Hand-over after the visit to a builder of water-treatment skids

They turn small ball and butterfly valves by hand and want to automate them. They need a pneumatic quarter-turn valve actuator, driven by air in both directions. If the air fails, the valve may stay where it is. We expect 10,000 a year.

**Duty.** The stiffest valve needs 12 Nm at its stem, opening and closing, from a 6 bar supply. The relief valve on their air network is set at 10 bar, so the actuator must hold that. A stroke may take up to 1 s. The valve must reach both ends of its 90 degrees without adjustment on site, and may run at most 3 degrees past either end. They want 400,000 cycles before the first overhaul.

**Surroundings.** Damp plant rooms, -10 to 70 °C, with dry or lightly oiled air.

**Room.** The valves sit close together, so the limits are 150 mm along the unit, 70 mm across and 90 mm above the valve flange, including the position display but not the solenoid valve or switch box. The pipework carries the unit, so it may weigh 0.9 kg at most.

**What it must fit**
- Valve: ISO 5211 F04, four M5 on a 42 mm circle, spigot ring 30 mm outside and 22 mm inside. Stem 11 mm square, 12 mm long, parallel or diagonal to the pipe; the unit may sit along or across it.
- Solenoid valve: NAMUR face, G1/8 ports 24 mm apart, M5 screws upper left and lower right, 32 mm apart in height. Air at the right-hand port must open the valve, counterclockwise from above.
- Optional switch box: VDI/VDE 3845, M5 holes at 50 x 25 mm, shaft end 20 mm high with a 4 mm drive slot and M6 thread.

Operators must see from across the room whether the valve is open or shut, whichever way round the unit is mounted.

**Our side.** We make valve fittings. Assembly is by hand at one bench, and we can tool only one version of any part that occurs twice.

---

**Torque inside a 70 by 90 mm envelope**

The stem needs 12 Nm at 6 bar in both directions, so springs are out and each stroke has to deliver the torque after friction. The 10 bar case sizes the pressure parts.

My first thought is one piston driving one rack. To match two pistons of 41 mm bore on the same pinion, it needs twice the area, a 58 mm bore. With 7.5 mm walls that makes a body 73 mm high and wide. That already breaks the 70 mm width, and the shaft end, indicator and screw add 24.5 mm, which breaks the 90 mm height. The whole tooth force would also land on the shaft bearings. Two opposed pistons with racks on opposite sides of one pinion give a couple instead, and the bearings carry little.

The stem sets the pinion. A star socket of two 11.05 mm squares takes the stem at every 45 degrees, so parallel and diagonal stems both fit, with the unit along or across the pipe. The star is 15.2 mm across its rounded corners, and a 19 mm neck leaves 1.9 mm of wall there. The hob must run out over that neck, so the tooth root has to be larger than 19 mm. Module 1.25 with 18 teeth gives a root of 19.4 mm and a pitch diameter of 22.5 mm. The even tooth count puts a tooth on both sides at once, so both pistons can be the same part.

With a 41 mm bore each piston pushes 1,320 mm² x 0.6 MPa = 792 N. The pair gives 792 N x 22.5 mm = 17.8 Nm before losses. The stroke is 11.25 x π/2 = 17.7 mm.

**A rack that wants to tilt**

The rack pushes 11.25 mm off the piston's axis, and the 20 degree teeth add 288 N sideways. At the start of closing, a pad on the rack's back and a band in the head, 28 mm apart, carry this: (792 x 11.25 + 288 x 35.5) / 28 = about 680 N on the pad and 395 N on the band. With friction of 0.1 and about 25 N for the ring, each piston loses some 130 N. That leaves a little under 15 Nm, and tooth friction takes a bit more. A 36 mm bore would give 13.7 Nm before losses and about 11.4 Nm after, so it fails.

At the start of opening the tilt reverses and the pad lifts. Two cheeks beside the teeth then meet the pinion's necks after 0.1 mm. The teeth would wedge only after about 0.2 mm. The head stands 0.4 mm clear of the bore, so aluminium doesn't run on aluminium.

I die-cast the pistons in A380 with their teeth, because 20,000 racks a year would otherwise have to be cut. Casting asks for draft and rounded roots. I grind 0.45 mm off the pinion's tips so that the rack's gaps can be shallow, with 0.75 mm rounding. A hollow boss on the head gives the lathe a grip for turning the outside and the grooves.

**Ends of travel without screws**

Adjusting screws would need sealed threads, and nobody is to adjust on site. Fixed stops 2 degrees past each end will do. Opening ends when the piston rims land on ribs in the end caps. Closing ends when each rack's tip lands in a pocket in the other piston. Tooth backlash of 0.15 mm is 0.8 degrees and the socket adds about 0.5. That 1.3 degrees of lost motion is well inside the 4 degrees of extra travel.

**Air to three rooms**

The right port opens straight into the middle through a 3 mm hole. The left port must feed both ends. An outside pipe would be knocked, and cross-drillings would need plugs. I extrude a 3 mm gallery into the body wall instead, and drill one feed hole from the left port to the nearer cap. The cap hollows join everything up. The caps sit 2 mm off the bore's axis toward the ports, so one O-ring encloses bore, feed and gallery.

The body is 6063-T6 extrusion, sawn, machined, honed and anodised against the damp. It is 56 mm high and 84 mm long. Threads set the top wall: the switch box's M5 holes stop 2.2 mm short of the bore.

Moulded acetal caps would need neither a machined seal seat nor a coating. But at 10 bar I estimate up to 38 MPa beside the screw pockets, against a yield of 65 that drops to about 40 at 70 °C. Acetal also creeps, and the network can stay at 10 bar, so such a cap could burst. I die-cast the caps in A380 instead, which yields at 160 MPa, with 3.2 mm walls and eight ribs running into a hub. The joint face and seal seat are turned. Then the cap is passivated all over and powder-coated outside, with plugs in the screw pockets. At 10 bar a cap carries π/4 x 52.5² x 1 MPa = 2.2 kN, or 540 N a screw. Tightened to 1.2 Nm, an M4 pulls about 1,500 N. That preload would relax in acetal unless sleeves took it, but the aluminium bears it directly.

**One shaft, in from below**

The pinion is C45, hardened at the teeth and nickel-plated. Its lower journal is 25.6 mm, larger than the 24.1 mm tooth tips, so the shaft enters in one piece. The price is a downward push of π/4 x (26² - 14.5²) x 1 MPa = 366 N at 10 bar. A circlip, a steel washer and an acetal thrust bearing on top of the body take it. Moulded acetal bearings guide both ends.

A black ABS drum sits on the shaft's flats. Four clip-in inserts, two yellow and two black, can change places when the unit is mounted crosswise. The drum comes off for a switch box.

O-rings, screws, washer and circlip are bought in standard sizes.

**At the bench**

Grease the bore, teeth and seals. Dress the pinion with its bearings and rings, push it in from below, and add thrust bearing, washer and circlip. Fit band, ring and pad to each piston, start both racks together and turn the pinion to draw them in. Press the O-ring into each cap and screw the caps on crosswise. Clip the inserts into the drum and screw it down with a nylon-patch screw, since liquid locker cracks ABS. Cycle it and check for leaks.

**Check against the brief**

- 12 Nm at 6 bar, both ways: to be tested. I estimate 14.5 Nm at the worst point, the start of closing.
- Holding 10 bar: missed, because a jam can yield the rack. The caps should hold, with up to 38 MPa against a yield of 160, but are still to be pressure-tested at 70 °C before release.
- Stroke within 1 s: to be tested. A stroke sweeps 2 x 1,320 x 17.7 mm³ = 0.047 l. Fully open, the rack pad covers part of the middle's air hole but leaves 2.1 mm of its width free.
- Full 90 degrees: not shown yet. The stops stand 2 degrees past each end, and a valve that lags by half the lost motion still ends 1.4 past. That is under 0.3 mm of rack travel, and the tolerances of castings and stem have yet to be summed against it.
- At most 3 degrees past: to be tested. A valve that coasts through the play reaches 2.6, which leaves only 0.07 mm of rack travel for tolerances. If the same sum exceeds that, the stops must be machined to closer tolerances before release.
- 400,000 cycles: to be tested. Bands, pads, bearings and rings can all be renewed. The rack's last notch sees about 150 x 12/17.8 = 101 MPa in each cycle at 12 Nm, and its fatigue life must be worked out before release.
- -10 to 70 °C and damp: to be tested.
- Size: met, at 135 x 61.5 mm and 80.5 mm high over the indicator's screw, against 150 x 70 mm and 90 mm.
- 0.9 kg: to be weighed. The body is 1,980 mm² x 84 mm x 2.7 g/cm³ = 0.45 kg before its holes, and I estimate 0.85 kg for the whole.
- Valve, solenoid and switch box faces: met. The M5 holes lie on 42 mm below, 32 mm apart in height on the pad and at 50 x 25 mm on top, and the ports are 24 mm apart. The socket is 14 mm deep for the 12 mm stem.
- Right port opens, counterclockwise: met. Its air drives the pistons apart, so the rack on the port side moves right.
- Visible position, either mounting: met by the exchangeable inserts. Legibility across a room is to be tested.
- One version of each repeated part: met for pistons and caps.

One weak spot remains. Beyond 85 degrees the rack's last notch works alone, and I estimate 150 MPa there if the valve jams at 6 bar, against a yield of 160. A jam there at 10 bar would yield it locally, at 150 x 10/6 = 250 MPa, so the valve must not need more than the rated 14 Nm. Before release the rack must be made strong enough to stand that jam. One more notch would need a longer rack, a deeper pocket in the other piston and so a longer body, with only 0.05 kg to spare. A stronger metal would have to yield above 250 MPa, and the teeth might then have to be cut. Which way serves has still to be worked out, and the model has neither.

design.py (build123d, millimetres) builds the pieces and their assembly, and ends with product, the parts list, where each made piece names the folder of its shop programs. Its other words: bodies: what moves as one, the first standing still; joins: how the copies of a body hold; joints: a tree, each at 0 in the pose drawn; flexible: thin and springy; stops: copies that meet at the end of a range; couples: gears, screws, belts and cables; order: each copy with the way it comes from, and how far; show: about six seconds of the product at work; stands: false if it is held, hung or bolted down; mounted: what a wall, door or bench holds; yearly: how many are made in a year; spec: the ratings, loads, sizes and flows of such a product; turn: leaves its place by turning; fills: oil, gas, sand, potting or vacuum in a vessel, not drawn.

FILE: design.py
"""Double-acting pneumatic rack and pinion valve actuator: bore 41, 90 degrees, 14 Nm at 6 bar. It stands closed."""
from math import acos, cos, pi, radians, sin, tan

from build123d import *


# Threads: diameter, pitch, tap drill, thread depth, drill depth, countersink
M4 = (4, 0.7, 3.3, 12, 14, 4.4)
M5 = (5, 0.8, 4.2, 10, 11.5, 5.5)
M5_FLANGE, M5_TOP = (*M5[:3], 8, 9.25, M5[5]), (*M5[:3], 6.5, 7.75, M5[5])  # over the bore, to which they leave a wall of 2.2
M6 = (6, 1, 5, 14, 16, 6.6)
G18 = (9.73, 0.907, 8.8, 10, 11.5, 10.2)  # ISO 228 G1/8, 8.5 of full thread
DRILL_POINT = 140

# Body: the bore runs along Y, the shaft along Z, the air pad faces +X
LENGTH, SIDE, CORNER, CORNER_ROUND, EDGE_BREAK = 84, 56, 6.5, 1.5, 0.3
END, TOP = LENGTH / 2, SIDE / 2
OFFSET = 2  # outline and caps lie toward the pad, so that each cap seals round both bore and gallery
PAD_X, PAD_HEIGHT, PAD_LENGTH, PAD_STEP, PAD_ROUND = 35.5, 46, 77, 5.5, 4
PORT_PITCH, PAD_ROWS = 24, 32  # NAMUR VDI/VDE 3845; port A (opens) at +Y, port B (closes) at -Y
# The pad has the NAMUR valve's two screw holes, upper left and lower right, and a pair on its centre line
PAD_HOLES = [(-PORT_PITCH / 2, PAD_ROWS / 2), (0, PAD_ROWS / 2), (0, -PAD_ROWS / 2), (PORT_PITCH / 2, -PAD_ROWS / 2)]
TOP_HOLES = (25, 50)  # VDI/VDE 3845, smallest bracket
SCREW_CIRCLE = 63
FLANGE_CIRCLE, CENTRING_D, CENTRING_H = 42, 30.1, 3  # ISO 5211 F04, with the recess for a spigot of 30
BORE, LEAD, LEAD_ANGLE = 41, 1, 30  # each ring enters by a lead-in that is wider than itself
# Port B feeds the nearer cap, and the gallery joins the two caps; both keep 3 from the bore and from port A
AIR_D, GALLERY_AT, FEED_AT = 3, (23.3, 9), (24.8, 3)
FEED_DEPTH, PORT_A_DEPTH = END - PORT_PITCH / 2, PAD_X - BORE / 2 + 1
LOWER_SEAT, SPOT_D, UPPER_SEAT, SEAL_SEAT, WASHER_SEAT = 26, 20, 17, 14.5, 21
SPOT_Z, UPPER_SEAT_Z, WASHER_Z = 20.7, 23.5, TOP - 0.5  # all cut from the flange face, so that the end play holds

# Rack and pinion
MODULE, TEETH, PRESSURE_ANGLE, BACKLASH, SWING = 1.25, 18, 20, 0.15, 90
TOPPING, GAP_ROUND = 0.45, 0.75  # the pinion's tips are ground down, so that the rack's gaps are shallow and well rounded
OVERTRAVEL = 2  # degrees at each stop, so that play and tolerances leave the valve its whole quarter turn
PITCH_R, PITCH = MODULE * TEETH / 2, pi * MODULE
TIP_R, ROOT_R = PITCH_R + MODULE - TOPPING, PITCH_R - 1.25 * MODULE
RACK_TOP, RACK_ROOT = PITCH_R - MODULE, TIP_R + 0.25 * MODULE
STROKE, OVERRUN = PITCH_R * radians(SWING), PITCH_R * radians(OVERTRAVEL)

# O-rings as bore, cord and squeeze; the width of their grooves in cords
PISTON_RING, CAP_RING, LOWER_RING, UPPER_RING = (36.5, 2.5, 0.12), (49, 2, 0.25), (23.5, 1.5, 0.15), (11, 2, 0.15)
GROOVE_WIDE = 1.3

# Split guide bands, and the play of moulded bearings
BAND_T, BAND_W, BAND_GAP, PLAY = 1.4, 2.5, 1.5, 0.2

# Pinion shaft, measured from the bore's axis
SHAFT_FOOT, SHAFT_TOP = 0.5 - TOP, TOP + 20  # VDI/VDE 3845: 20 high
JOURNAL_D, JOURNAL_LOW, JOURNAL_TOP, NECK_D, SHAFT_D, SHAFT_CHAMFER = 25.6, -24.8, -18, 19, 14, 0.5
GEAR_LOW, GEAR_HIGH, NECK_ROUND, TOOL_NOSE, FOOT_CHAMFER = -7, 8, 0.5, 0.4, 0.3  # the hob runs out over the neck
LOWER_BAND_AT, LOWER_RING_AT, UPPER_RING_AT = -20.05, -23.1, 25.6
STAR, STAR_DEPTH, STAR_PILOT, PILOT_DEPTH, STAR_SINK = 11.05, 14, 11.5, 16.5, 14  # ISO 5211, for a square of 11
FLATS, FLATS_H, SLOT_W, SLOT_H = 10, 12, 4.1, 4  # VDI/VDE 3845 drive for a switch box's tang of 4
WASHER_D, WASHER_T, END_PLAY = 20, 1, 0.3
CLIP_BORE, CLIP_T, CLIP_GROOVE_W = 13.4, 1, 1.1  # DIN 471 14 x 1
SHOULDER_Z, CLIP_Z = SPOT_Z - WASHER_T - END_PLAY, WASHER_Z + 2 * WASHER_T

# End cap: its own Z points outward from the joint face
CAP_H, CAP_FLANGE, CAP_R, CONE_R, CONE_ANGLE, CROWN_R, CROWN_ROUND = 25.5, 6, 35.4, 35.3, 37, 150, 4
CAP_DRAFT, POCKET_D, POCKET_ROUND = 1.5, 9.2, 1.5
CAP_HOLE, CAP_SCREW_L = 4.5, 16
CAP_SEAT_D, CAP_SEAT = 52.5, (1 - CAP_RING[2]) * CAP_RING[1]  # 1% under the ring, which therefore stays in it
RECESS_D, RECESS_H, RECESS_RISE, BLEND, DIMPLE_D, DIMPLE_AT, DIMPLE_H = 14, 2.5, 1.4, 0.8, 3, 16.5, 1.5
CAP_WALL, HOLLOW_D, CAP_RIBS, RIB_T, RIB_ROUND, RIB_HUB = 3.2, 48, 8, 2.4, 1, 14
STOP_R, STOP_DEPTH, ARCH_R, ARCH_H, ARCH_ROUND = 22.5, 1, 15.5, 11.5, 5  # the ribs stop the piston's rim and arch over its boss

# Piston: its own Z is the bore's axis, measured from the shaft, and its rack lies toward +X
HEAD_D, HEAD_IN, HEAD_OUT, BAND_AT, RING_AT = 40.2, 14.8, END + STOP_DEPTH - STROKE - OVERRUN, 17.8, 21.8
BOSS_D, BOSS_BORE, BOSS_H, WEB, RIM_BORE = 22, 15, 9, 4, 30  # the boss is gripped for turning
RACK_W, TOOTH_W, RACK_R, RACK_BACK, RACK_TIP, RACK_GAPS = 30, 18.2, 19.8, 18.8, 19.5, range(-5, 3)
CHEEK_X = (NECK_D + PLAY) / 2  # the cheeks run on the pinion's necks, and keep the rack out of tight mesh
GUSSET_END, GUSSET_LOW, GUSSET_HIGH, GUSSET_ROUND = -7.5, 10.2, 12.5, 9
NOSE_AT, NOSE_R, NOSE_ANGLE, NOSE_PLAY, CUP_WALL = -14, 17.7, 10, 0.45, 3.5
CUP_FLOOR = RACK_TIP + 2 * OVERRUN  # the other rack's nose lands on it and ends the closing stroke
RACK_PAD_AT, RACK_PAD_L, RACK_PAD_W, PEG_D, PEG_L, PEG_PITCH, PEG_GRIP = -10.2, 7, 11, 3, 2, 6, 0.1
CAST_DRAFT, FACE_DRAFT, CAST_FILLET, ROOT_ROUND = 3, 1, 0.8, 1.5

# Indicator: its own Z starts at its rim
DRUM_D, DRUM_H, DRUM_ROUND, DRAFT = 37.5, 20.7, 3, 0.75
DRUM_WALL, HUB_H, DRUM_HOLE, DRUM_SCREW_L = 1.8, 10, 6.6, 12
DRUM_ROOF = 1.2
DRUM_Z = SHAFT_TOP + DRUM_ROOF - DRUM_H
INSERT_W, INSERT_FROM, INSERT_SUNK = 8, 14, 0.3
INSERT_BACK, HOOK_T, BARB, CATCH_T = 16.8, 1.4, 0.4, 1.6
CATCH_TOP, CATCH_X = DRUM_H - INSERT_SUNK - HOOK_T, INSERT_BACK - CATCH_T

UP = (Align.CENTER, Align.CENTER, Align.MIN)
DOWN = (Align.CENTER, Align.CENTER, Align.MAX)
OUTWARD = (Align.MIN, Align.CENTER)


def slope(angle):
    return tan(radians(angle))


def square(circle):
    """Four places at 45 degrees on a hole circle."""
    return PolarLocations(circle / 2, 4, 45)


def rounded_outline(corners):
    """A face through corners (u, v) or (u, v, radius)."""
    with BuildSketch() as outline:
        Polygon(*[c[:2] for c in corners], align=None)
        for u, v, *radius in corners:
            if radius:
                fillet(outline.vertices().sort_by_distance((u, v))[0], radius[0])
    return outline.sketch


def turned(corners):
    """A round solid about Z from its half section (r, z) or (r, z, radius)."""
    with BuildPart() as solid:
        with BuildSketch(Plane.XZ):
            add(rounded_outline(corners))
        revolve(axis=Axis.Z)
    return solid.part


def tube(outer, inner, low, high):
    return turned([(inner / 2, low), (outer / 2, low), (outer / 2, high), (inner / 2, high)])


def drilled(d, depth, point=DRILL_POINT):
    """The room of a drilled hole, from z = 0 downward."""
    return turned([(0, 0), (0, -depth - d / 2 * slope(90 - point / 2)), (d / 2, -depth), (d / 2, 0)])


def tapped(thread, point=DRILL_POINT):
    """The room of a countersunk, tapped blind hole, from z = 0 downward."""
    d, _, core, depth, drill_depth, sink = thread
    with BuildPart() as hole:
        add(drilled(core, drill_depth, point))
        Cylinder(d / 2, depth, align=DOWN)
        Cone(d / 2, sink / 2, (sink - d) / 2, align=DOWN)
    return hole.part


def ring_groove(seat, ring, at):
    """Root diameter and flanks of the groove for an O-ring that seals in this seat."""
    width = round(GROOVE_WIDE * ring[1], 1)
    return seat - 2 * (1 - ring[2]) * ring[1], at - width / 2, at + width / 2


def band_groove(seat, at):
    """Root diameter and flanks of the groove for a band that runs in this seat."""
    return seat - PLAY - 2 * BAND_T, at - (BAND_W + PLAY) / 2, at + (BAND_W + PLAY) / 2


PISTON_GROOVES = [band_groove(BORE, BAND_AT), ring_groove(BORE, PISTON_RING, RING_AT)]
SHAFT_GROOVES = [ring_groove(LOWER_SEAT, LOWER_RING, LOWER_RING_AT), band_groove(LOWER_SEAT, LOWER_BAND_AT),
                 (CLIP_BORE, SHOULDER_Z, SHOULDER_Z + CLIP_GROOVE_W),  # relief at the shoulder
                 ring_groove(SEAL_SEAT, UPPER_RING, UPPER_RING_AT), (CLIP_BORE, CLIP_Z + CLIP_T - CLIP_GROOVE_W, CLIP_Z + CLIP_T)]

# The extruded section as (x, z, corner radius), from the pad over the top to the back
HALF_SECTION = [(PAD_X, PAD_HEIGHT / 2, 0.5), (OFFSET + SIDE - CORNER - PAD_HEIGHT / 2, PAD_HEIGHT / 2, 2),
                (OFFSET + TOP - CORNER, TOP, CORNER_ROUND), (OFFSET - TOP + CORNER, TOP, CORNER_ROUND), (OFFSET - TOP, TOP - CORNER, CORNER_ROUND)]
SECTION = HALF_SECTION + [(x, -z, r) for x, z, r in reversed(HALF_SECTION)]


def make_body():
    lead = LEAD * slope(LEAD_ANGLE)
    with BuildPart() as body:
        with BuildSketch(Plane.XZ):
            add(rounded_outline(SECTION))
            Circle(BORE / 2, mode=Mode.SUBTRACT)
            with Locations(GALLERY_AT):
                Circle(AIR_D / 2, mode=Mode.SUBTRACT)
        extrude(amount=END, both=True)
        # The pad is cut back and rounded over at both ends
        with BuildSketch():
            with Locations((PAD_X, 0)):
                Rectangle(2 * PAD_STEP, LENGTH)
                RectangleRounded(2 * PAD_STEP + PAD_ROUND, PAD_LENGTH, PAD_ROUND, align=(Align.MAX, Align.CENTER), mode=Mode.SUBTRACT)
        extrude(amount=TOP, both=True, mode=Mode.SUBTRACT)
        # Ends: broken edge, lead-in for the piston's ring, threads for the cap screws
        for way in (-1, 1):
            chamfer(body.faces().sort_by(Axis.Y)[min(0, -way)].outer_wire().edges(), EDGE_BREAK)
            with Locations(Location((0, way * END, 0), (-way * 90, 0, 0))):
                Cone(BORE / 2, BORE / 2 + lead, LEAD, align=DOWN, mode=Mode.SUBTRACT)
                with Locations((OFFSET, 0)), square(SCREW_CIRCLE):
                    add(tapped(M4), mode=Mode.SUBTRACT)
        # Air pad
        with Locations(Plane.YZ.offset(PAD_X)):
            with Locations(*PAD_HOLES):
                add(tapped(M5), mode=Mode.SUBTRACT)
            with GridLocations(PORT_PITCH, 0, 2, 1):
                add(tapped(G18, point=180), mode=Mode.SUBTRACT)
            with Locations((PORT_PITCH / 2, 0)):
                add(drilled(AIR_D, PORT_A_DEPTH), mode=Mode.SUBTRACT)
        with Locations(Plane.XZ.offset(END)), Locations(FEED_AT):
            add(drilled(AIR_D, FEED_DEPTH), mode=Mode.SUBTRACT)
        # Bracket holes on top, valve flange below
        with Locations((0, 0, TOP)), GridLocations(*TOP_HOLES, 2, 2):
            add(tapped(M5_TOP), mode=Mode.SUBTRACT)
        with Locations(Location((0, 0, -TOP), (180, 0, 0))), square(FLANGE_CIRCLE):
            add(tapped(M5_FLANGE), mode=Mode.SUBTRACT)
        # In line: centring recess, shaft seats with a lead-in for each ring, seat of the thrust bearing
        floor = CENTRING_H - TOP
        add(turned([(0, -TOP), (CENTRING_D / 2, -TOP), (CENTRING_D / 2, floor), (LOWER_SEAT / 2 + lead, floor), (LOWER_SEAT / 2, floor + LEAD),
                    (LOWER_SEAT / 2, 0), (SPOT_D / 2, 0), (SPOT_D / 2, SPOT_Z), (UPPER_SEAT / 2, SPOT_Z), (UPPER_SEAT / 2, UPPER_SEAT_Z),
                    (SEAL_SEAT / 2 + lead, UPPER_SEAT_Z), (SEAL_SEAT / 2, UPPER_SEAT_Z + LEAD), (SEAL_SEAT / 2, WASHER_Z),
                    (WASHER_SEAT / 2, WASHER_Z), (WASHER_SEAT / 2, TOP), (0, TOP)]), mode=Mode.SUBTRACT)
    return body.part


def dome(inset=0):
    """The cap's cone and crown, or the same shape so much further in."""
    foot_r = CONE_R + CAP_FLANGE * slope(CONE_ANGLE) - inset / cos(radians(CONE_ANGLE))
    with BuildPart() as solid:
        with BuildSketch(Plane.XZ) as profile:
            Polygon((0, 0), (foot_r, 0), (0, foot_r / slope(CONE_ANGLE)), align=None)
            with Locations((0, CAP_H - CROWN_R)):
                Circle(CROWN_R - inset, mode=Mode.INTERSECT)
            fillet(profile.vertices().sort_by(Axis.Y)[-2], CROWN_ROUND - inset / 2)
        revolve(axis=Axis.Z)
    return solid.part


def cap_hollow():
    """The room in the cap. Its ribs run from the wall into a hub under the recess, and carry the crown."""
    under_recess = CAP_H - RECESS_H - CAP_WALL
    hub_bore = RIB_HUB / 2 - RIB_T
    with BuildPart() as rib:
        with BuildSketch():
            Rectangle(SIDE, RIB_T)
        extrude(amount=CAP_H, taper=-FACE_DRAFT)
    with BuildPart() as hollow:
        add(turned([(RIB_HUB / 2, 0), (HOLLOW_D / 2, 0), (HOLLOW_D / 2 - CAP_H * slope(FACE_DRAFT), CAP_H), (RECESS_D / 2 + 3 * CAP_WALL, CAP_H),
                    (RIB_HUB / 2 + under_recess * slope(FACE_DRAFT), under_recess, 2 * RIB_ROUND)]))
        add(dome(CAP_WALL), mode=Mode.INTERSECT)
        with PolarLocations(0, CAP_RIBS // 2, angular_range=180):
            add(rib.part, mode=Mode.SUBTRACT)
        fillet(hollow.edges().filter_by(lambda edge: edge.center().Z > 1), RIB_ROUND)
        # Under the ribs: room for the piston's rim and boss, and the hub's bore
        add(turned([(0, 0), (STOP_R, 0), (STOP_R, STOP_DEPTH), (ARCH_R, STOP_DEPTH, RIB_ROUND), (ARCH_R - 1, ARCH_H, ARCH_ROUND), (hub_bore, ARCH_H + 1),
                    (hub_bore - ARCH_H * slope(FACE_DRAFT), under_recess + RECESS_RISE / 2, 2 * RIB_ROUND), (0, under_recess + RECESS_RISE)]))
    return hollow.part


def make_end_cap():
    floor = CAP_H - RECESS_H
    with BuildPart() as cap:
        add(dome())
        # Central recess, with a domed floor
        add(turned([(0, floor + RECESS_RISE), (RECESS_D / 4, floor + RECESS_RISE, RECESS_D / 2), (RECESS_D / 2 - 0.3, floor - 0.3, BLEND),
                    (RECESS_D / 2, CAP_H), (0, CAP_H)]), mode=Mode.SUBTRACT)
        fillet(cap.edges().filter_by(GeomType.CIRCLE).sort_by(Axis.Z)[-1], BLEND)
        # Screw pockets with a round floor and a blended rim, and the holes for the screws
        with square(SCREW_CIRCLE):
            add(turned([(0, CAP_FLANGE), (POCKET_D / 2, CAP_FLANGE, POCKET_ROUND), (POCKET_D / 2 + CAP_H * slope(CAP_DRAFT), CAP_H), (0, CAP_H)]),
                mode=Mode.SUBTRACT)
        fillet(cap.edges(Select.LAST).filter_by(GeomType.BSPLINE), BLEND)
        with square(SCREW_CIRCLE):
            Cylinder(CAP_HOLE / 2, CAP_FLANGE, align=UP, mode=Mode.SUBTRACT)
        # Flats that follow the body
        with BuildSketch() as outline:
            Rectangle(SIDE, SIDE)
            Circle(CAP_R, mode=Mode.INTERSECT)
            fillet(outline.vertices(), CORNER_ROUND)
        extrude(amount=CAP_H, taper=CAP_DRAFT, mode=Mode.INTERSECT)
        # The dimple marks the pad's side
        with Locations((DIMPLE_AT, 0, CAP_H)):
            Cylinder(DIMPLE_D / 2, DIMPLE_H, align=DOWN, mode=Mode.SUBTRACT)
        # Inside: hollow, and the turned seat of the O-ring
        add(cap_hollow(), mode=Mode.SUBTRACT)
        add(tube(CAP_SEAT_D, HOLLOW_D - 0.5, 0, CAP_SEAT), mode=Mode.SUBTRACT)
    return cap.part


def tapering(x, width, length, angle):
    """A section that starts at x and narrows toward +X by this angle a side."""
    with BuildSketch() as section:
        with Locations((x, 0)):
            Trapezoid(width, length, 90 - angle, rotation=-90, align=(Align.CENTER, Align.MIN))
    return section.sketch


def before_head():
    """All that lies before the head's inner face, which falls away to both sides of the die's parting."""
    with BuildPart() as room:
        with BuildSketch(Plane.XZ):
            edge = HEAD_IN + 2 * BORE * slope(FACE_DRAFT)
            Polygon((CHEEK_X - 2 * BORE, -BORE), (CHEEK_X + 2 * BORE, -BORE), (CHEEK_X + 2 * BORE, edge), (CHEEK_X, HEAD_IN), (CHEEK_X - 2 * BORE, edge), align=None)
        extrude(amount=2 * BORE, both=True)
    return room.part


def nose_cup():
    """The pocket in the head that the other piston's nose enters."""
    with BuildPart() as cup:
        with BuildSketch(Plane.XY.offset(-NOSE_AT)):
            Circle(NOSE_R + NOSE_PLAY)
        extrude(amount=CUP_FLOOR + NOSE_AT, taper=NOSE_ANGLE)
        with BuildSketch(Plane.XY.offset(CUP_FLOOR)):
            with Locations((CAST_FILLET - CHEEK_X, 0)):
                Rectangle(BORE, BORE, align=(Align.MAX, Align.CENTER))
        extrude(amount=-CUP_FLOOR, taper=-CAST_DRAFT, mode=Mode.INTERSECT)
        fillet(cup.edges() - cup.faces().sort_by(Axis.Z)[0].edges(), CAST_FILLET)
    return cup.part


def rack_blank():
    """The rack without its teeth. It sweeps round the pinion's necks into a gusset on the head, and the nose is tapered."""
    side, top = RACK_W / 2, HEAD_IN + 1
    half = [(RACK_BACK, side - (RACK_BACK - CHEEK_X) * slope(CAST_DRAFT)), (CHEEK_X, side), (GUSSET_END, side - (CHEEK_X - GUSSET_END) * slope(FACE_DRAFT), 2)]
    with BuildPart() as rack:
        with BuildSketch(Plane.XZ):
            add(rounded_outline([(RACK_BACK, -RACK_TIP), (RACK_BACK, top), (-BORE / 2, top), (-BORE / 2, GUSSET_HIGH),
                                 (CHEEK_X, GUSSET_LOW, GUSSET_ROUND), (CHEEK_X, -RACK_TIP)]))
        extrude(amount=RACK_W, both=True)
        extrude(rounded_outline([(x, -y, *r) for x, y, *r in reversed(half)] + half), RACK_TIP, both=True, mode=Mode.INTERSECT)
        add(turned([(0, -RACK_TIP), (NOSE_R - (RACK_TIP + NOSE_AT) * slope(NOSE_ANGLE), -RACK_TIP, CAST_FILLET), (NOSE_R, NOSE_AT, NOSE_PLAY),
                    (RACK_R, NOSE_AT + PLAY), (RACK_R, top), (0, top)]), mode=Mode.INTERSECT)
    return rack.part


def rack_rooms():
    """The channel between the cheeks, and the gaps between the teeth at its floor."""
    with BuildPart() as gap:
        with BuildSketch(Plane.XZ):
            add(tapering(RACK_TOP, PITCH / 2 + 2 * MODULE * slope(PRESSURE_ANGLE), RACK_ROOT - RACK_TOP, PRESSURE_ANGLE))
        extrude(amount=TOOTH_W, both=True)
        extrude(tapering(RACK_TOP, TOOTH_W, RACK_BACK - RACK_TOP, CAST_DRAFT), PITCH, both=True, mode=Mode.INTERSECT)
        fillet(gap.edges() - gap.faces().sort_by(Axis.X)[0].edges(), GAP_ROUND)
    rise, ceiling = BORE * slope(FACE_DRAFT), HEAD_IN - CAST_FILLET
    with BuildPart() as rooms:
        with BuildSketch(Plane.XZ):
            add(rounded_outline([(RACK_TOP, -BORE), (RACK_TOP, ceiling, 2 * ROOT_ROUND), (RACK_TOP - BORE, ceiling + rise), (RACK_TOP - BORE, -BORE)]))
        extrude(amount=RACK_W, both=True)
        extrude(tapering(RACK_TOP - BORE, TOOTH_W + 2 * (CAST_FILLET + rise), BORE, FACE_DRAFT), BORE, both=True, mode=Mode.INTERSECT)
        fillet(rooms.edges().filter_by(lambda edge: edge.center().X > RACK_TOP - BORE + 1 and edge.center().Z > 1 - BORE and abs(edge.center().Y) > 1), CAST_FILLET)
        with Locations(*[(0, 0, PITCH * n) for n in RACK_GAPS]):
            add(gap.part)
    return rooms.part


def make_piston():
    draft, boss_top, floor = slope(CAST_DRAFT), HEAD_OUT + BOSS_H, HEAD_IN + WEB
    # The head is cored out round the boss, except behind the cup
    with BuildPart() as coring:
        lean = (HEAD_OUT - floor) * draft
        add(turned([(BOSS_D / 2 + lean, floor), (RIM_BORE / 2 - lean, floor), (RIM_BORE / 2, HEAD_OUT), (BOSS_D / 2, HEAD_OUT)]))
        with BuildSketch(Plane.XY.offset(floor)):
            with Locations((CUP_WALL - CHEEK_X, 0)):
                Rectangle(BORE, BORE, align=OUTWARD)
        extrude(amount=BOSS_H, taper=-CAST_DRAFT, mode=Mode.INTERSECT)
        fillet(coring.edges() - coring.faces().sort_by(Axis.Z)[-1].edges(), ROOT_ROUND)
    with BuildPart() as piston:
        Cylinder(BORE, HEAD_OUT, align=UP)
        add(before_head(), mode=Mode.SUBTRACT)
        add(rack_blank())
        fillet(piston.edges(Select.NEW), ROOT_ROUND)
        Cylinder(HEAD_D / 2, 2 * HEAD_OUT, mode=Mode.INTERSECT)
        add([rack_rooms(), nose_cup(), coring.part], mode=Mode.SUBTRACT)
        add(turned([(0, HEAD_OUT), (BOSS_D / 2, HEAD_OUT), (BOSS_D / 2 - BOSS_H * draft / 2, boss_top, CAST_FILLET), (0, boss_top)]))
        add(turned([(0, floor), (BOSS_BORE / 2 - (boss_top - floor) * draft, floor, ROOT_ROUND), (BOSS_BORE / 2, boss_top), (0, boss_top)]), mode=Mode.SUBTRACT)
        with Locations(Location((RACK_BACK, 0, RACK_PAD_AT), (0, 90, 0))), GridLocations(0, PEG_PITCH, 1, 2):
            Cylinder(PEG_D / 2, PEG_L + PLAY, align=DOWN, mode=Mode.SUBTRACT)
        add([tube(BORE, *groove) for groove in PISTON_GROOVES], mode=Mode.SUBTRACT)
    return piston.part


def make_rack_pad():
    with BuildPart() as pad:
        with BuildSketch():
            Circle((BORE - PLAY) / 2)
            with Locations((RACK_BACK, 0)):
                Rectangle(BORE, RACK_PAD_W, align=OUTWARD, mode=Mode.INTERSECT)
        extrude(amount=RACK_PAD_L / 2, both=True)
        with Locations(Plane.YZ.offset(RACK_BACK)), GridLocations(PEG_PITCH, 0, 2, 1):
            Cylinder((PEG_D + PEG_GRIP) / 2, PEG_L, align=DOWN)
    return pad.part


def make_band(seat):
    """A split band that springs into its groove."""
    with BuildPart() as band:
        add(tube(seat - PLAY, seat - PLAY - 2 * BAND_T, -BAND_W / 2, BAND_W / 2))
        with Locations((0, seat / 2)):
            Box(BAND_GAP, 4 * BAND_T, BAND_W, mode=Mode.SUBTRACT)
    return band.part


def make_guide_band():
    return make_band(BORE)


def make_lower_bearing():
    return make_band(LOWER_SEAT)


def make_upper_bearing():
    """A bush whose flange is the inner thrust bearing."""
    with BuildPart() as bush:
        add(tube(UPPER_SEAT - PLAY / 2, SHAFT_D + PLAY, 0, UPPER_SEAT_Z - SPOT_Z - PLAY / 2))
        chamfer(bush.faces().sort_by(Axis.Z)[-1].outer_wire().edges(), EDGE_BREAK)
        add(tube(SPOT_D - 0.5, SHAFT_D + PLAY, -WASHER_T, 0))
    return bush.part


def make_thrust_bearing():
    with BuildPart() as washer:
        with BuildSketch():
            Circle(WASHER_D / 2)
            Circle((SHAFT_D + PLAY) / 2, mode=Mode.SUBTRACT)
        extrude(amount=WASHER_T)
    return washer.part


def tooth_gap():
    """The room between two involute teeth, about +X."""
    base_r, involute = PITCH_R * cos(radians(PRESSURE_ANGLE)), lambda a: tan(a) - a
    at_pitch = (PITCH / 2 + BACKLASH) / (2 * PITCH_R)
    radii = [base_r + (TIP_R + 0.5 - base_r) * (i / 6) ** 2 for i in range(7)]
    angles = [at_pitch + involute(acos(base_r / r)) - involute(radians(PRESSURE_ANGLE)) for r in radii]
    left, right = ([(r * cos(a), way * r * sin(a)) for r, a in zip(radii, angles)] for way in (1, -1))
    with BuildSketch() as gap:
        with BuildLine():
            Spline(*left)
            Line(left[-1], right[-1])
            Spline(*right)
            ThreePointArc(right[0], (ROOT_R, 0), left[0])
        make_face()
    return gap.sketch


# The shaft's half section as (r, z) or (r, z, radius), from the foot up
SHAFT_PROFILE = [(NECK_D / 2 - FOOT_CHAMFER, SHAFT_FOOT), (NECK_D / 2, SHAFT_FOOT + FOOT_CHAMFER), (NECK_D / 2, JOURNAL_LOW, TOOL_NOSE),
                 (JOURNAL_D / 2, JOURNAL_LOW), (JOURNAL_D / 2, JOURNAL_TOP), (NECK_D / 2, JOURNAL_TOP, NECK_ROUND),
                 (NECK_D / 2, GEAR_LOW), (TIP_R, GEAR_LOW), (TIP_R, GEAR_HIGH), (NECK_D / 2, GEAR_HIGH, TOOL_NOSE), (NECK_D / 2, SHOULDER_Z),
                 (SHAFT_D / 2, SHOULDER_Z), (SHAFT_D / 2, SHAFT_TOP - SHAFT_CHAMFER), (SHAFT_D / 2 - SHAFT_CHAMFER, SHAFT_TOP)]


def star():
    """Two squares, so that the stem fits at every 45 degrees."""
    with BuildSketch() as socket:
        for turn in (0, 45):
            RectangleRounded(STAR, STAR, NECK_ROUND, rotation=turn)
    return socket.sketch


def make_pinion():
    with BuildPart() as pinion:
        add(turned([(0, SHAFT_FOOT), *SHAFT_PROFILE, (0, SHAFT_TOP)]))
        add([tube(LOWER_SEAT, *groove) for groove in SHAFT_GROOVES], mode=Mode.SUBTRACT)
        with BuildSketch(Plane.XY.offset(GEAR_LOW)):
            with PolarLocations(0, TEETH, 180 / TEETH):
                add(tooth_gap())
        extrude(amount=GEAR_HIGH + NECK_ROUND - GEAR_LOW, mode=Mode.SUBTRACT)
        # Top: flats, slot and the thread for the indicator
        with Locations((0, 0, SHAFT_TOP)):
            with GridLocations(0, FLATS + SHAFT_D, 1, 2):
                Box(SHAFT_D, SHAFT_D, FLATS_H, align=DOWN, mode=Mode.SUBTRACT)
            Box(SHAFT_D, SLOT_W, SLOT_H, align=DOWN, mode=Mode.SUBTRACT)
            add(tapped(M6), mode=Mode.SUBTRACT)
        # Foot: the star, with a lead-in for the stem and room for chips behind it
        with Locations(Location((0, 0, SHAFT_FOOT), (180, 0, 0))):
            add(drilled(STAR_PILOT, PILOT_DEPTH), mode=Mode.SUBTRACT)
            Cone(0, STAR_SINK / 2, STAR_SINK / 2, align=DOWN, mode=Mode.SUBTRACT)
        with BuildSketch(Plane.XY.offset(SHAFT_FOOT)):
            add(star())
        extrude(amount=STAR_DEPTH, mode=Mode.SUBTRACT)
    return pinion.part


def drum_form(height):
    return turned([(0, 0), (DRUM_D / 2, 0), (DRUM_D / 2 - height * slope(DRAFT), height, DRUM_ROUND), (0, height)])


def double_d(grow, length, taper):
    """The shaft's flatted end, grown by so much, hanging from the drum's roof."""
    with BuildPart() as solid:
        with BuildSketch(Plane.XY.offset(DRUM_H - DRUM_ROOF)):
            Circle(SHAFT_D / 2 + grow)
            Rectangle(DRUM_D, FLATS + 2 * grow, mode=Mode.INTERSECT)
        extrude(amount=-length, taper=taper)
    return solid.part


def drum_hollow():
    """The room under the drum, less its hub and the walls behind the inserts."""
    ceiling, inner_r = DRUM_H - DRUM_WALL, DRUM_D / 2 - DRUM_WALL
    with BuildPart() as backing:
        with BuildSketch():
            with Locations((CATCH_X, 0)):
                Rectangle(DRUM_D / 4, INSERT_W + 2 * CATCH_T, align=OUTWARD)
        extrude(amount=DRUM_H, taper=-DRAFT)
        with BuildSketch(Plane.XY.offset(CATCH_TOP - BARB - HOOK_T)):
            with Locations((INSERT_FROM - CATCH_T, 0)):
                Rectangle(DRUM_D / 4, INSERT_W + 2 * CATCH_T, align=OUTWARD)
        extrude(amount=2 * DRUM_WALL, taper=-DRAFT)
    with BuildPart() as hollow:
        add(turned([(0, 0), (inner_r, 0), (inner_r - ceiling * slope(DRAFT), ceiling, DRUM_ROUND - DRUM_WALL), (0, ceiling)]))
        add(double_d(DRUM_WALL, HUB_H, DRAFT), mode=Mode.SUBTRACT)
        add(double_d(PLAY / 2, HUB_H, -DRAFT))
        with PolarLocations(0, 4):
            add(backing.part, mode=Mode.SUBTRACT)
        with PolarLocations(INSERT_FROM, 4):
            Box(INSERT_BACK - INSERT_FROM, INSERT_W + PLAY, HOOK_T, align=(Align.MIN, Align.CENTER, Align.MIN))
    return hollow.part


def make_indicator():
    with BuildPart() as slot:
        with BuildSketch():
            with Locations((INSERT_BACK, 0)):
                Rectangle(DRUM_D / 4, INSERT_W + PLAY, align=OUTWARD)
        extrude(amount=DRUM_H, taper=-DRAFT)
        with Locations((INSERT_FROM - PLAY / 2, 0, CATCH_TOP)):
            Box(DRUM_D / 4, INSERT_W + PLAY, DRUM_H, align=(Align.MIN, Align.CENTER, Align.MIN))
            Box(CATCH_X - INSERT_FROM + PLAY / 2, INSERT_W + PLAY, 2 * BARB, align=(Align.MIN, Align.CENTER, Align.CENTER))
    with BuildPart() as drum:
        add(drum_form(DRUM_H))
        add(drum_hollow(), mode=Mode.SUBTRACT)
        with PolarLocations(0, 4):
            add(slot.part, mode=Mode.SUBTRACT)
        Cylinder(DRUM_HOLE / 2, DRUM_H, align=UP, mode=Mode.SUBTRACT)
    return drum.part


def make_insert():
    """A clip whose two barbed hooks snap over a wall of the drum; yellow ones lie along the valve's bore."""
    low, high, barb_x, gap = HOOK_T - PLAY / 4, CATCH_TOP + PLAY / 4, CATCH_X - PLAY / 2, PLAY / 4
    with BuildPart() as insert:
        add(drum_form(DRUM_H - INSERT_SUNK))
        with BuildSketch(Plane.XZ):
            Polygon((INSERT_FROM, 0), (DRUM_D, 0), (DRUM_D, DRUM_H - INSERT_SUNK), (INSERT_FROM, DRUM_H - INSERT_SUNK),
                    (INSERT_FROM, high + gap), (barb_x, high - BARB), (barb_x, high), (INSERT_BACK + gap, high),
                    (INSERT_BACK + gap, low), (barb_x, low), (barb_x, low + BARB), (INSERT_FROM, low - gap), align=None)
        extrude(amount=INSERT_W / 2, both=True, taper=DRAFT, mode=Mode.INTERSECT)
    return insert.part


# Bought parts
def o_ring(size):
    bore, cord, _ = size
    with BuildPart() as ring:
        Torus((bore + cord) / 2, cord / 2)
    return ring.part


def socket_screw(d, length, head, key, key_depth):
    """A screw with a hexagon socket; head is its half section from the bearing face up."""
    with BuildPart() as screw:
        add(turned([(0, -length), (0.4 * d, -length), (d / 2, 0.1 * d - length), (d / 2, 0), *head, (0, head[-1][1])]))
        with BuildSketch(Plane.XY.offset(head[-1][1])):
            RegularPolygon(key / 2, 6, major_radius=False)
        extrude(amount=-key_depth, mode=Mode.SUBTRACT)
    return screw.part


def circlip():
    with BuildPart() as clip:
        with BuildSketch():
            with Locations((-0.4, 0)):
                Circle(CLIP_BORE / 2 + 1.7)
            with Locations((CLIP_BORE / 2 + 1.2, 0)):
                RectangleRounded(4.4, 7.6, 1.5)
                Rectangle(6, 1, mode=Mode.SUBTRACT)
                with GridLocations(0, 4.2, 1, 2):
                    Circle(0.85, mode=Mode.SUBTRACT)
            Circle(CLIP_BORE / 2, mode=Mode.SUBTRACT)
        extrude(amount=CLIP_T)
    return clip.part


def along(z):
    return Location((0, 0, z))


if __name__ == "__main__":
    centre = along(TOP)
    ends = [centre * Location((OFFSET, way * END, 0), (-way * 90, 0, 0)) for way in (1, -1)]
    slides = [centre * Rotation(0, 0, turn) * Rotation(-90, 0, 0) for turn in (0, 180)]
    drum_at = centre * along(DRUM_Z)
    cap, piston, band, pad, insert = make_end_cap(), make_piston(), make_guide_band(), make_rack_pad(), make_insert()
    cap_screw = socket_screw(M4[0], CAP_SCREW_L, [(3.5, 0), (3.5, 4, 0.5)], 3, 2.2)
    drum_screw = socket_screw(M6[0], DRUM_SCREW_L, [(6.8, 0), (6.8, 1.2, 0.5), (5, 1.2), (3.9, 3.3, 2)], 4, 2.1)
    assembly = Compound(children=[
        centre * make_body(),  # Body-1
        *[end * cap for end in ends],  # End cap
        *[end * along(CAP_SEAT / 2) * o_ring(CAP_RING) for end in ends],  # Cap O-ring
        *[end * place * along(CAP_FLANGE) * cap_screw for end in ends for place in square(SCREW_CIRCLE)],  # Cap screw
        *[slide * piston for slide in slides],  # Piston
        *[slide * along(RING_AT) * o_ring(PISTON_RING) for slide in slides],  # Piston O-ring
        *[slide * along(BAND_AT) * band for slide in slides],  # Guide band
        *[slide * along(RACK_PAD_AT) * pad for slide in slides],  # Rack pad
        centre * make_pinion(),  # Pinion-1
        centre * along(LOWER_BAND_AT) * make_lower_bearing(),  # Lower bearing-1
        centre * along(LOWER_RING_AT) * o_ring(LOWER_RING),  # Lower O-ring-1
        centre * along(SPOT_Z) * make_upper_bearing(),  # Upper bearing-1
        centre * along(UPPER_RING_AT) * o_ring(UPPER_RING),  # Upper O-ring-1
        centre * along(WASHER_Z) * make_thrust_bearing(),  # Thrust bearing-1
        centre * along(WASHER_Z + WASHER_T) * tube(WASHER_D, SHAFT_D + PLAY, 0, WASHER_T),  # Thrust washer-1
        centre * along(CLIP_Z) * circlip(),  # Circlip-1
        drum_at * make_indicator(),  # Indicator-1
        *[drum_at * Rotation(0, 0, turn) * insert for turn in (0, 180)],  # Yellow insert
        *[drum_at * Rotation(0, 0, turn) * insert for turn in (90, 270)],  # Black insert
        drum_at * along(DRUM_H) * drum_screw,  # Indicator screw-1
    ])


def made(folder, material, finish, **more):
    return {"folder": folder, "material": material, "finish": finish, **more}


def seal(ring):
    return {"bought": f"ORING {ring[0]}x{ring[1]}", "material": "rubber NBR"}


def put(copies, way, travel):
    return {"put": copies, "from": way, "travel": travel}


def thrust(bar):
    """Newtons of one piston."""
    return round(bar / 10 * pi * BORE**2 / 4)


def piston_set(n):
    return [f"{name}-{n}" for name in ("Piston", "Piston O-ring", "Guide band", "Rack pad")]


def piston_steps(n, way):
    piston, ring, band, pad = piston_set(n)
    return [{"group": f"piston {n}", "steps": [{"put": [piston]}, put([band], [0, way, 0], 25), put([ring], [0, way, 0], 20), put([pad], [way, 0, 0], 10)]},
            put([f"@piston {n}"], [0, way, 0], 70)]


def corners(name, n):
    return [f"{name}-{4 * n - i}" for i in range(4)]


def cap_steps(n, way):
    return [{"group": f"cap {n}", "steps": [{"put": [f"End cap-{n}"]}, put([f"Cap O-ring-{n}"], [0, -way, 0], 10)]},
            put([f"@cap {n}"], [0, way, 0], 20), put(corners("Cap screw", n), [0, way, 0], 40)]


ACETAL, ABOVE, BELOW = "acetal (POM)", [0, 0, 1], [0, 0, -1]
INSERTS = {"Yellow insert-1": [1, 0, 0], "Yellow insert-2": [-1, 0, 0], "Black insert-1": [0, 1, 0], "Black insert-2": [0, -1, 0]}
RATED_BAR, MOST_BAR, RATED_NM = 6, 10, 14
PORT_A, PORT_B = ([PAD_X - 1, way * PORT_PITCH / 2, TOP] for way in (1, -1))

product = {
    "name": "Pneumatic rack and pinion valve actuator, double acting",
    "yearly": 10000,
    "pieces": {
        "Body": made("body", "aluminium 6063-T6", "anodised aluminium"),
        "End cap": made("end_cap", "aluminium A380", "#28377f plastic"),  # powder-coated
        "Piston": made("piston", "aluminium A380", "aluminium"),
        "Guide band": made("guide_band", ACETAL, "white plastic", flexible=True),
        "Rack pad": made("rack_pad", ACETAL, "white plastic"),
        "Pinion": made("pinion", "steel C45", "nickel"),
        "Lower bearing": made("lower_bearing", ACETAL, "white plastic", flexible=True),
        "Upper bearing": made("upper_bearing", ACETAL, "white plastic"),
        "Thrust bearing": made("thrust_bearing", ACETAL, "black plastic"),
        "Indicator": made("indicator", "ABS", "black plastic"),
        "Yellow insert": made("insert", "ABS", "#e8b010 plastic"),
        "Black insert": made("insert", "ABS", "black plastic"),
        "Cap O-ring": seal(CAP_RING),
        "Piston O-ring": seal(PISTON_RING),
        "Lower O-ring": seal(LOWER_RING),
        "Upper O-ring": seal(UPPER_RING),
        # The cap screws are tightened with 1.2 Nm
        "Cap screw": {"bought": f"ISO4762 M4x{CAP_SCREW_L}", "material": "stainless steel 304", "finish": "stainless steel"},
        "Thrust washer": {"bought": "shim washer DIN 988 14x20x1", "material": "stainless steel 304", "finish": "stainless steel"},
        "Circlip": {"bought": "circlip DIN 471 14x1", "material": "stainless spring steel 301", "finish": "stainless steel", "flexible": True},
        # The indicator's screw is locked by its patch and tightened with 0.6 Nm; liquid locker would crack the ABS
        "Indicator screw": {"bought": f"flanged button head screw ISO 7380-2 M6x{DRUM_SCREW_L} with nylon patch",
                            "material": "stainless steel 304", "finish": "stainless steel",
                            "threads": [{"male": True, "d": M6[0], "pitch": M6[1], "from": [0, 0, 0], "to": [0, 0, -DRUM_SCREW_L]}]},
    },
    "stands": False, "mounted": ["Body-1"],  # in use it is bolted to the valve's flange
    "bodies": {
        "housing": ["Body-1"],
        "shaft": ["Pinion-1", "Lower bearing-1", "Lower O-ring-1", "Upper O-ring-1", "Thrust washer-1", "Circlip-1", "Indicator-1", "Indicator screw-1", *INSERTS],
        "piston 1": piston_set(1),
        "piston 2": piston_set(2),
    },
    "joins": [*[[name, "Indicator-1", "snap"] for name in INSERTS], *[[f"Rack pad-{n}", f"Piston-{n}", "press"] for n in (1, 2)]],
    # Bore, teeth, necks, bands, pads and all rings are greased for life as they are fitted
    "fills": [{"in": "Body-1", "of": "lithium grease NLGI 2", "litres": 0.004}],
    # Air on one side of the pistons holds each end position; without air only the seals' friction does
    "joints": [
        {"name": "turn", "type": "hinge", "on": "housing", "moves": "shaft", "at": [0, 0, TOP], "axis": ABOVE, "range": [-OVERTRAVEL, SWING + OVERTRAVEL]},
        {"name": "stroke 1", "type": "slide", "on": "housing", "moves": "piston 1", "at": [0, RING_AT, TOP], "axis": [0, 1, 0], "range": [-OVERRUN, STROKE + OVERRUN]},
        {"name": "stroke 2", "type": "slide", "on": "housing", "moves": "piston 2", "at": [0, -RING_AT, TOP], "axis": [0, -1, 0], "range": [-OVERRUN, STROKE + OVERRUN]},
    ],
    "couples": [{"follows": f"stroke {n}", "drive": "turn", "ratio": STROKE / SWING, "between": [f"Piston-{n}", "Pinion-1"]} for n in (1, 2)],
    "stops": [
        {"joint": "turn", "at": -OVERTRAVEL, "between": ["Piston-1", "Piston-2"]},
        {"joint": "turn", "at": SWING + OVERTRAVEL, "between": ["Piston-1", "End cap-1"]},
        {"joint": "turn", "at": SWING + OVERTRAVEL, "between": ["Piston-2", "End cap-2"]},
    ],
    "order": [
        {"put": ["Body-1"]},
        {"group": "pinion", "steps": [{"put": ["Pinion-1"]}, put(["Lower O-ring-1"], BELOW, 10), put(["Lower bearing-1"], BELOW, 10),
                                      put(["Upper bearing-1"], ABOVE, 35), put(["Upper O-ring-1"], ABOVE, 30)]},
        put(["@pinion"], BELOW, 80),
        put(["Thrust bearing-1"], ABOVE, 25), put(["Thrust washer-1"], ABOVE, 25), put(["Circlip-1"], ABOVE, 25),
        *piston_steps(1, 1), *piston_steps(2, -1),
        *cap_steps(1, 1), *cap_steps(2, -1),
        {"group": "indicator", "steps": [{"put": ["Indicator-1"]}, *[put([name], way, 10) for name, way in INSERTS.items()]]},
        put(["@indicator"], ABOVE, 25), put(["Indicator screw-1"], ABOVE, 20),
    ],
    "show": [{"move": {"turn": angle}, "seconds": 1.5} for angle in (SWING, 0, SWING, 0)],
    "spec": {
        "size": [PAD_X + TOP - OFFSET, LENGTH + 2 * CAP_H, TOP + DRUM_Z + DRUM_H + 3.3],
        "mates": [["Body-1", "F04 actuator", [0, 0, 0], BELOW], ["Body-1", "NAMUR pad", [PAD_X, 0, TOP], [1, 0, 0]],
                  *[["Body-1", "G1/8 port", [PAD_X, way * PORT_PITCH / 2, TOP], [1, 0, 0]] for way in (1, -1)]],
        "work": [{"drive": "stroke 1", "by": "fluid", "out": "turn", "travel": SWING, "newtons": RATED_NM * 1000, "rated": 2 * thrust(RATED_BAR)}],
        # The racks' thrusts cancel at the shaft's bearings, except while one piston has landed before the other
        "loads": [*[{"on": f"Piston-{n}", "newtons": thrust(MOST_BAR), "way": [0, -way, 0], "at": [0, way * HEAD_OUT, TOP]} for n, way in ((1, 1), (2, -1))],
                  {"on": "Pinion-1", "newtons": thrust(MOST_BAR), "way": [0, 1, 0], "at": [PITCH_R, 0, TOP]},
                  *[{"in": copy, "bar": MOST_BAR} for copy in ("Body-1", "End cap-1", "End cap-2")]],
        "flows": [{"of": "air", "bar": MOST_BAR, "in": PORT_A, "out": [0, 11.5, TOP + 17.5], "bore": 2},
                  *[{"of": "air", "bar": MOST_BAR, "in": PORT_B, "out": [OFFSET, way * (END + 14), TOP], "bore": 2} for way in (1, -1)]],
    },
}
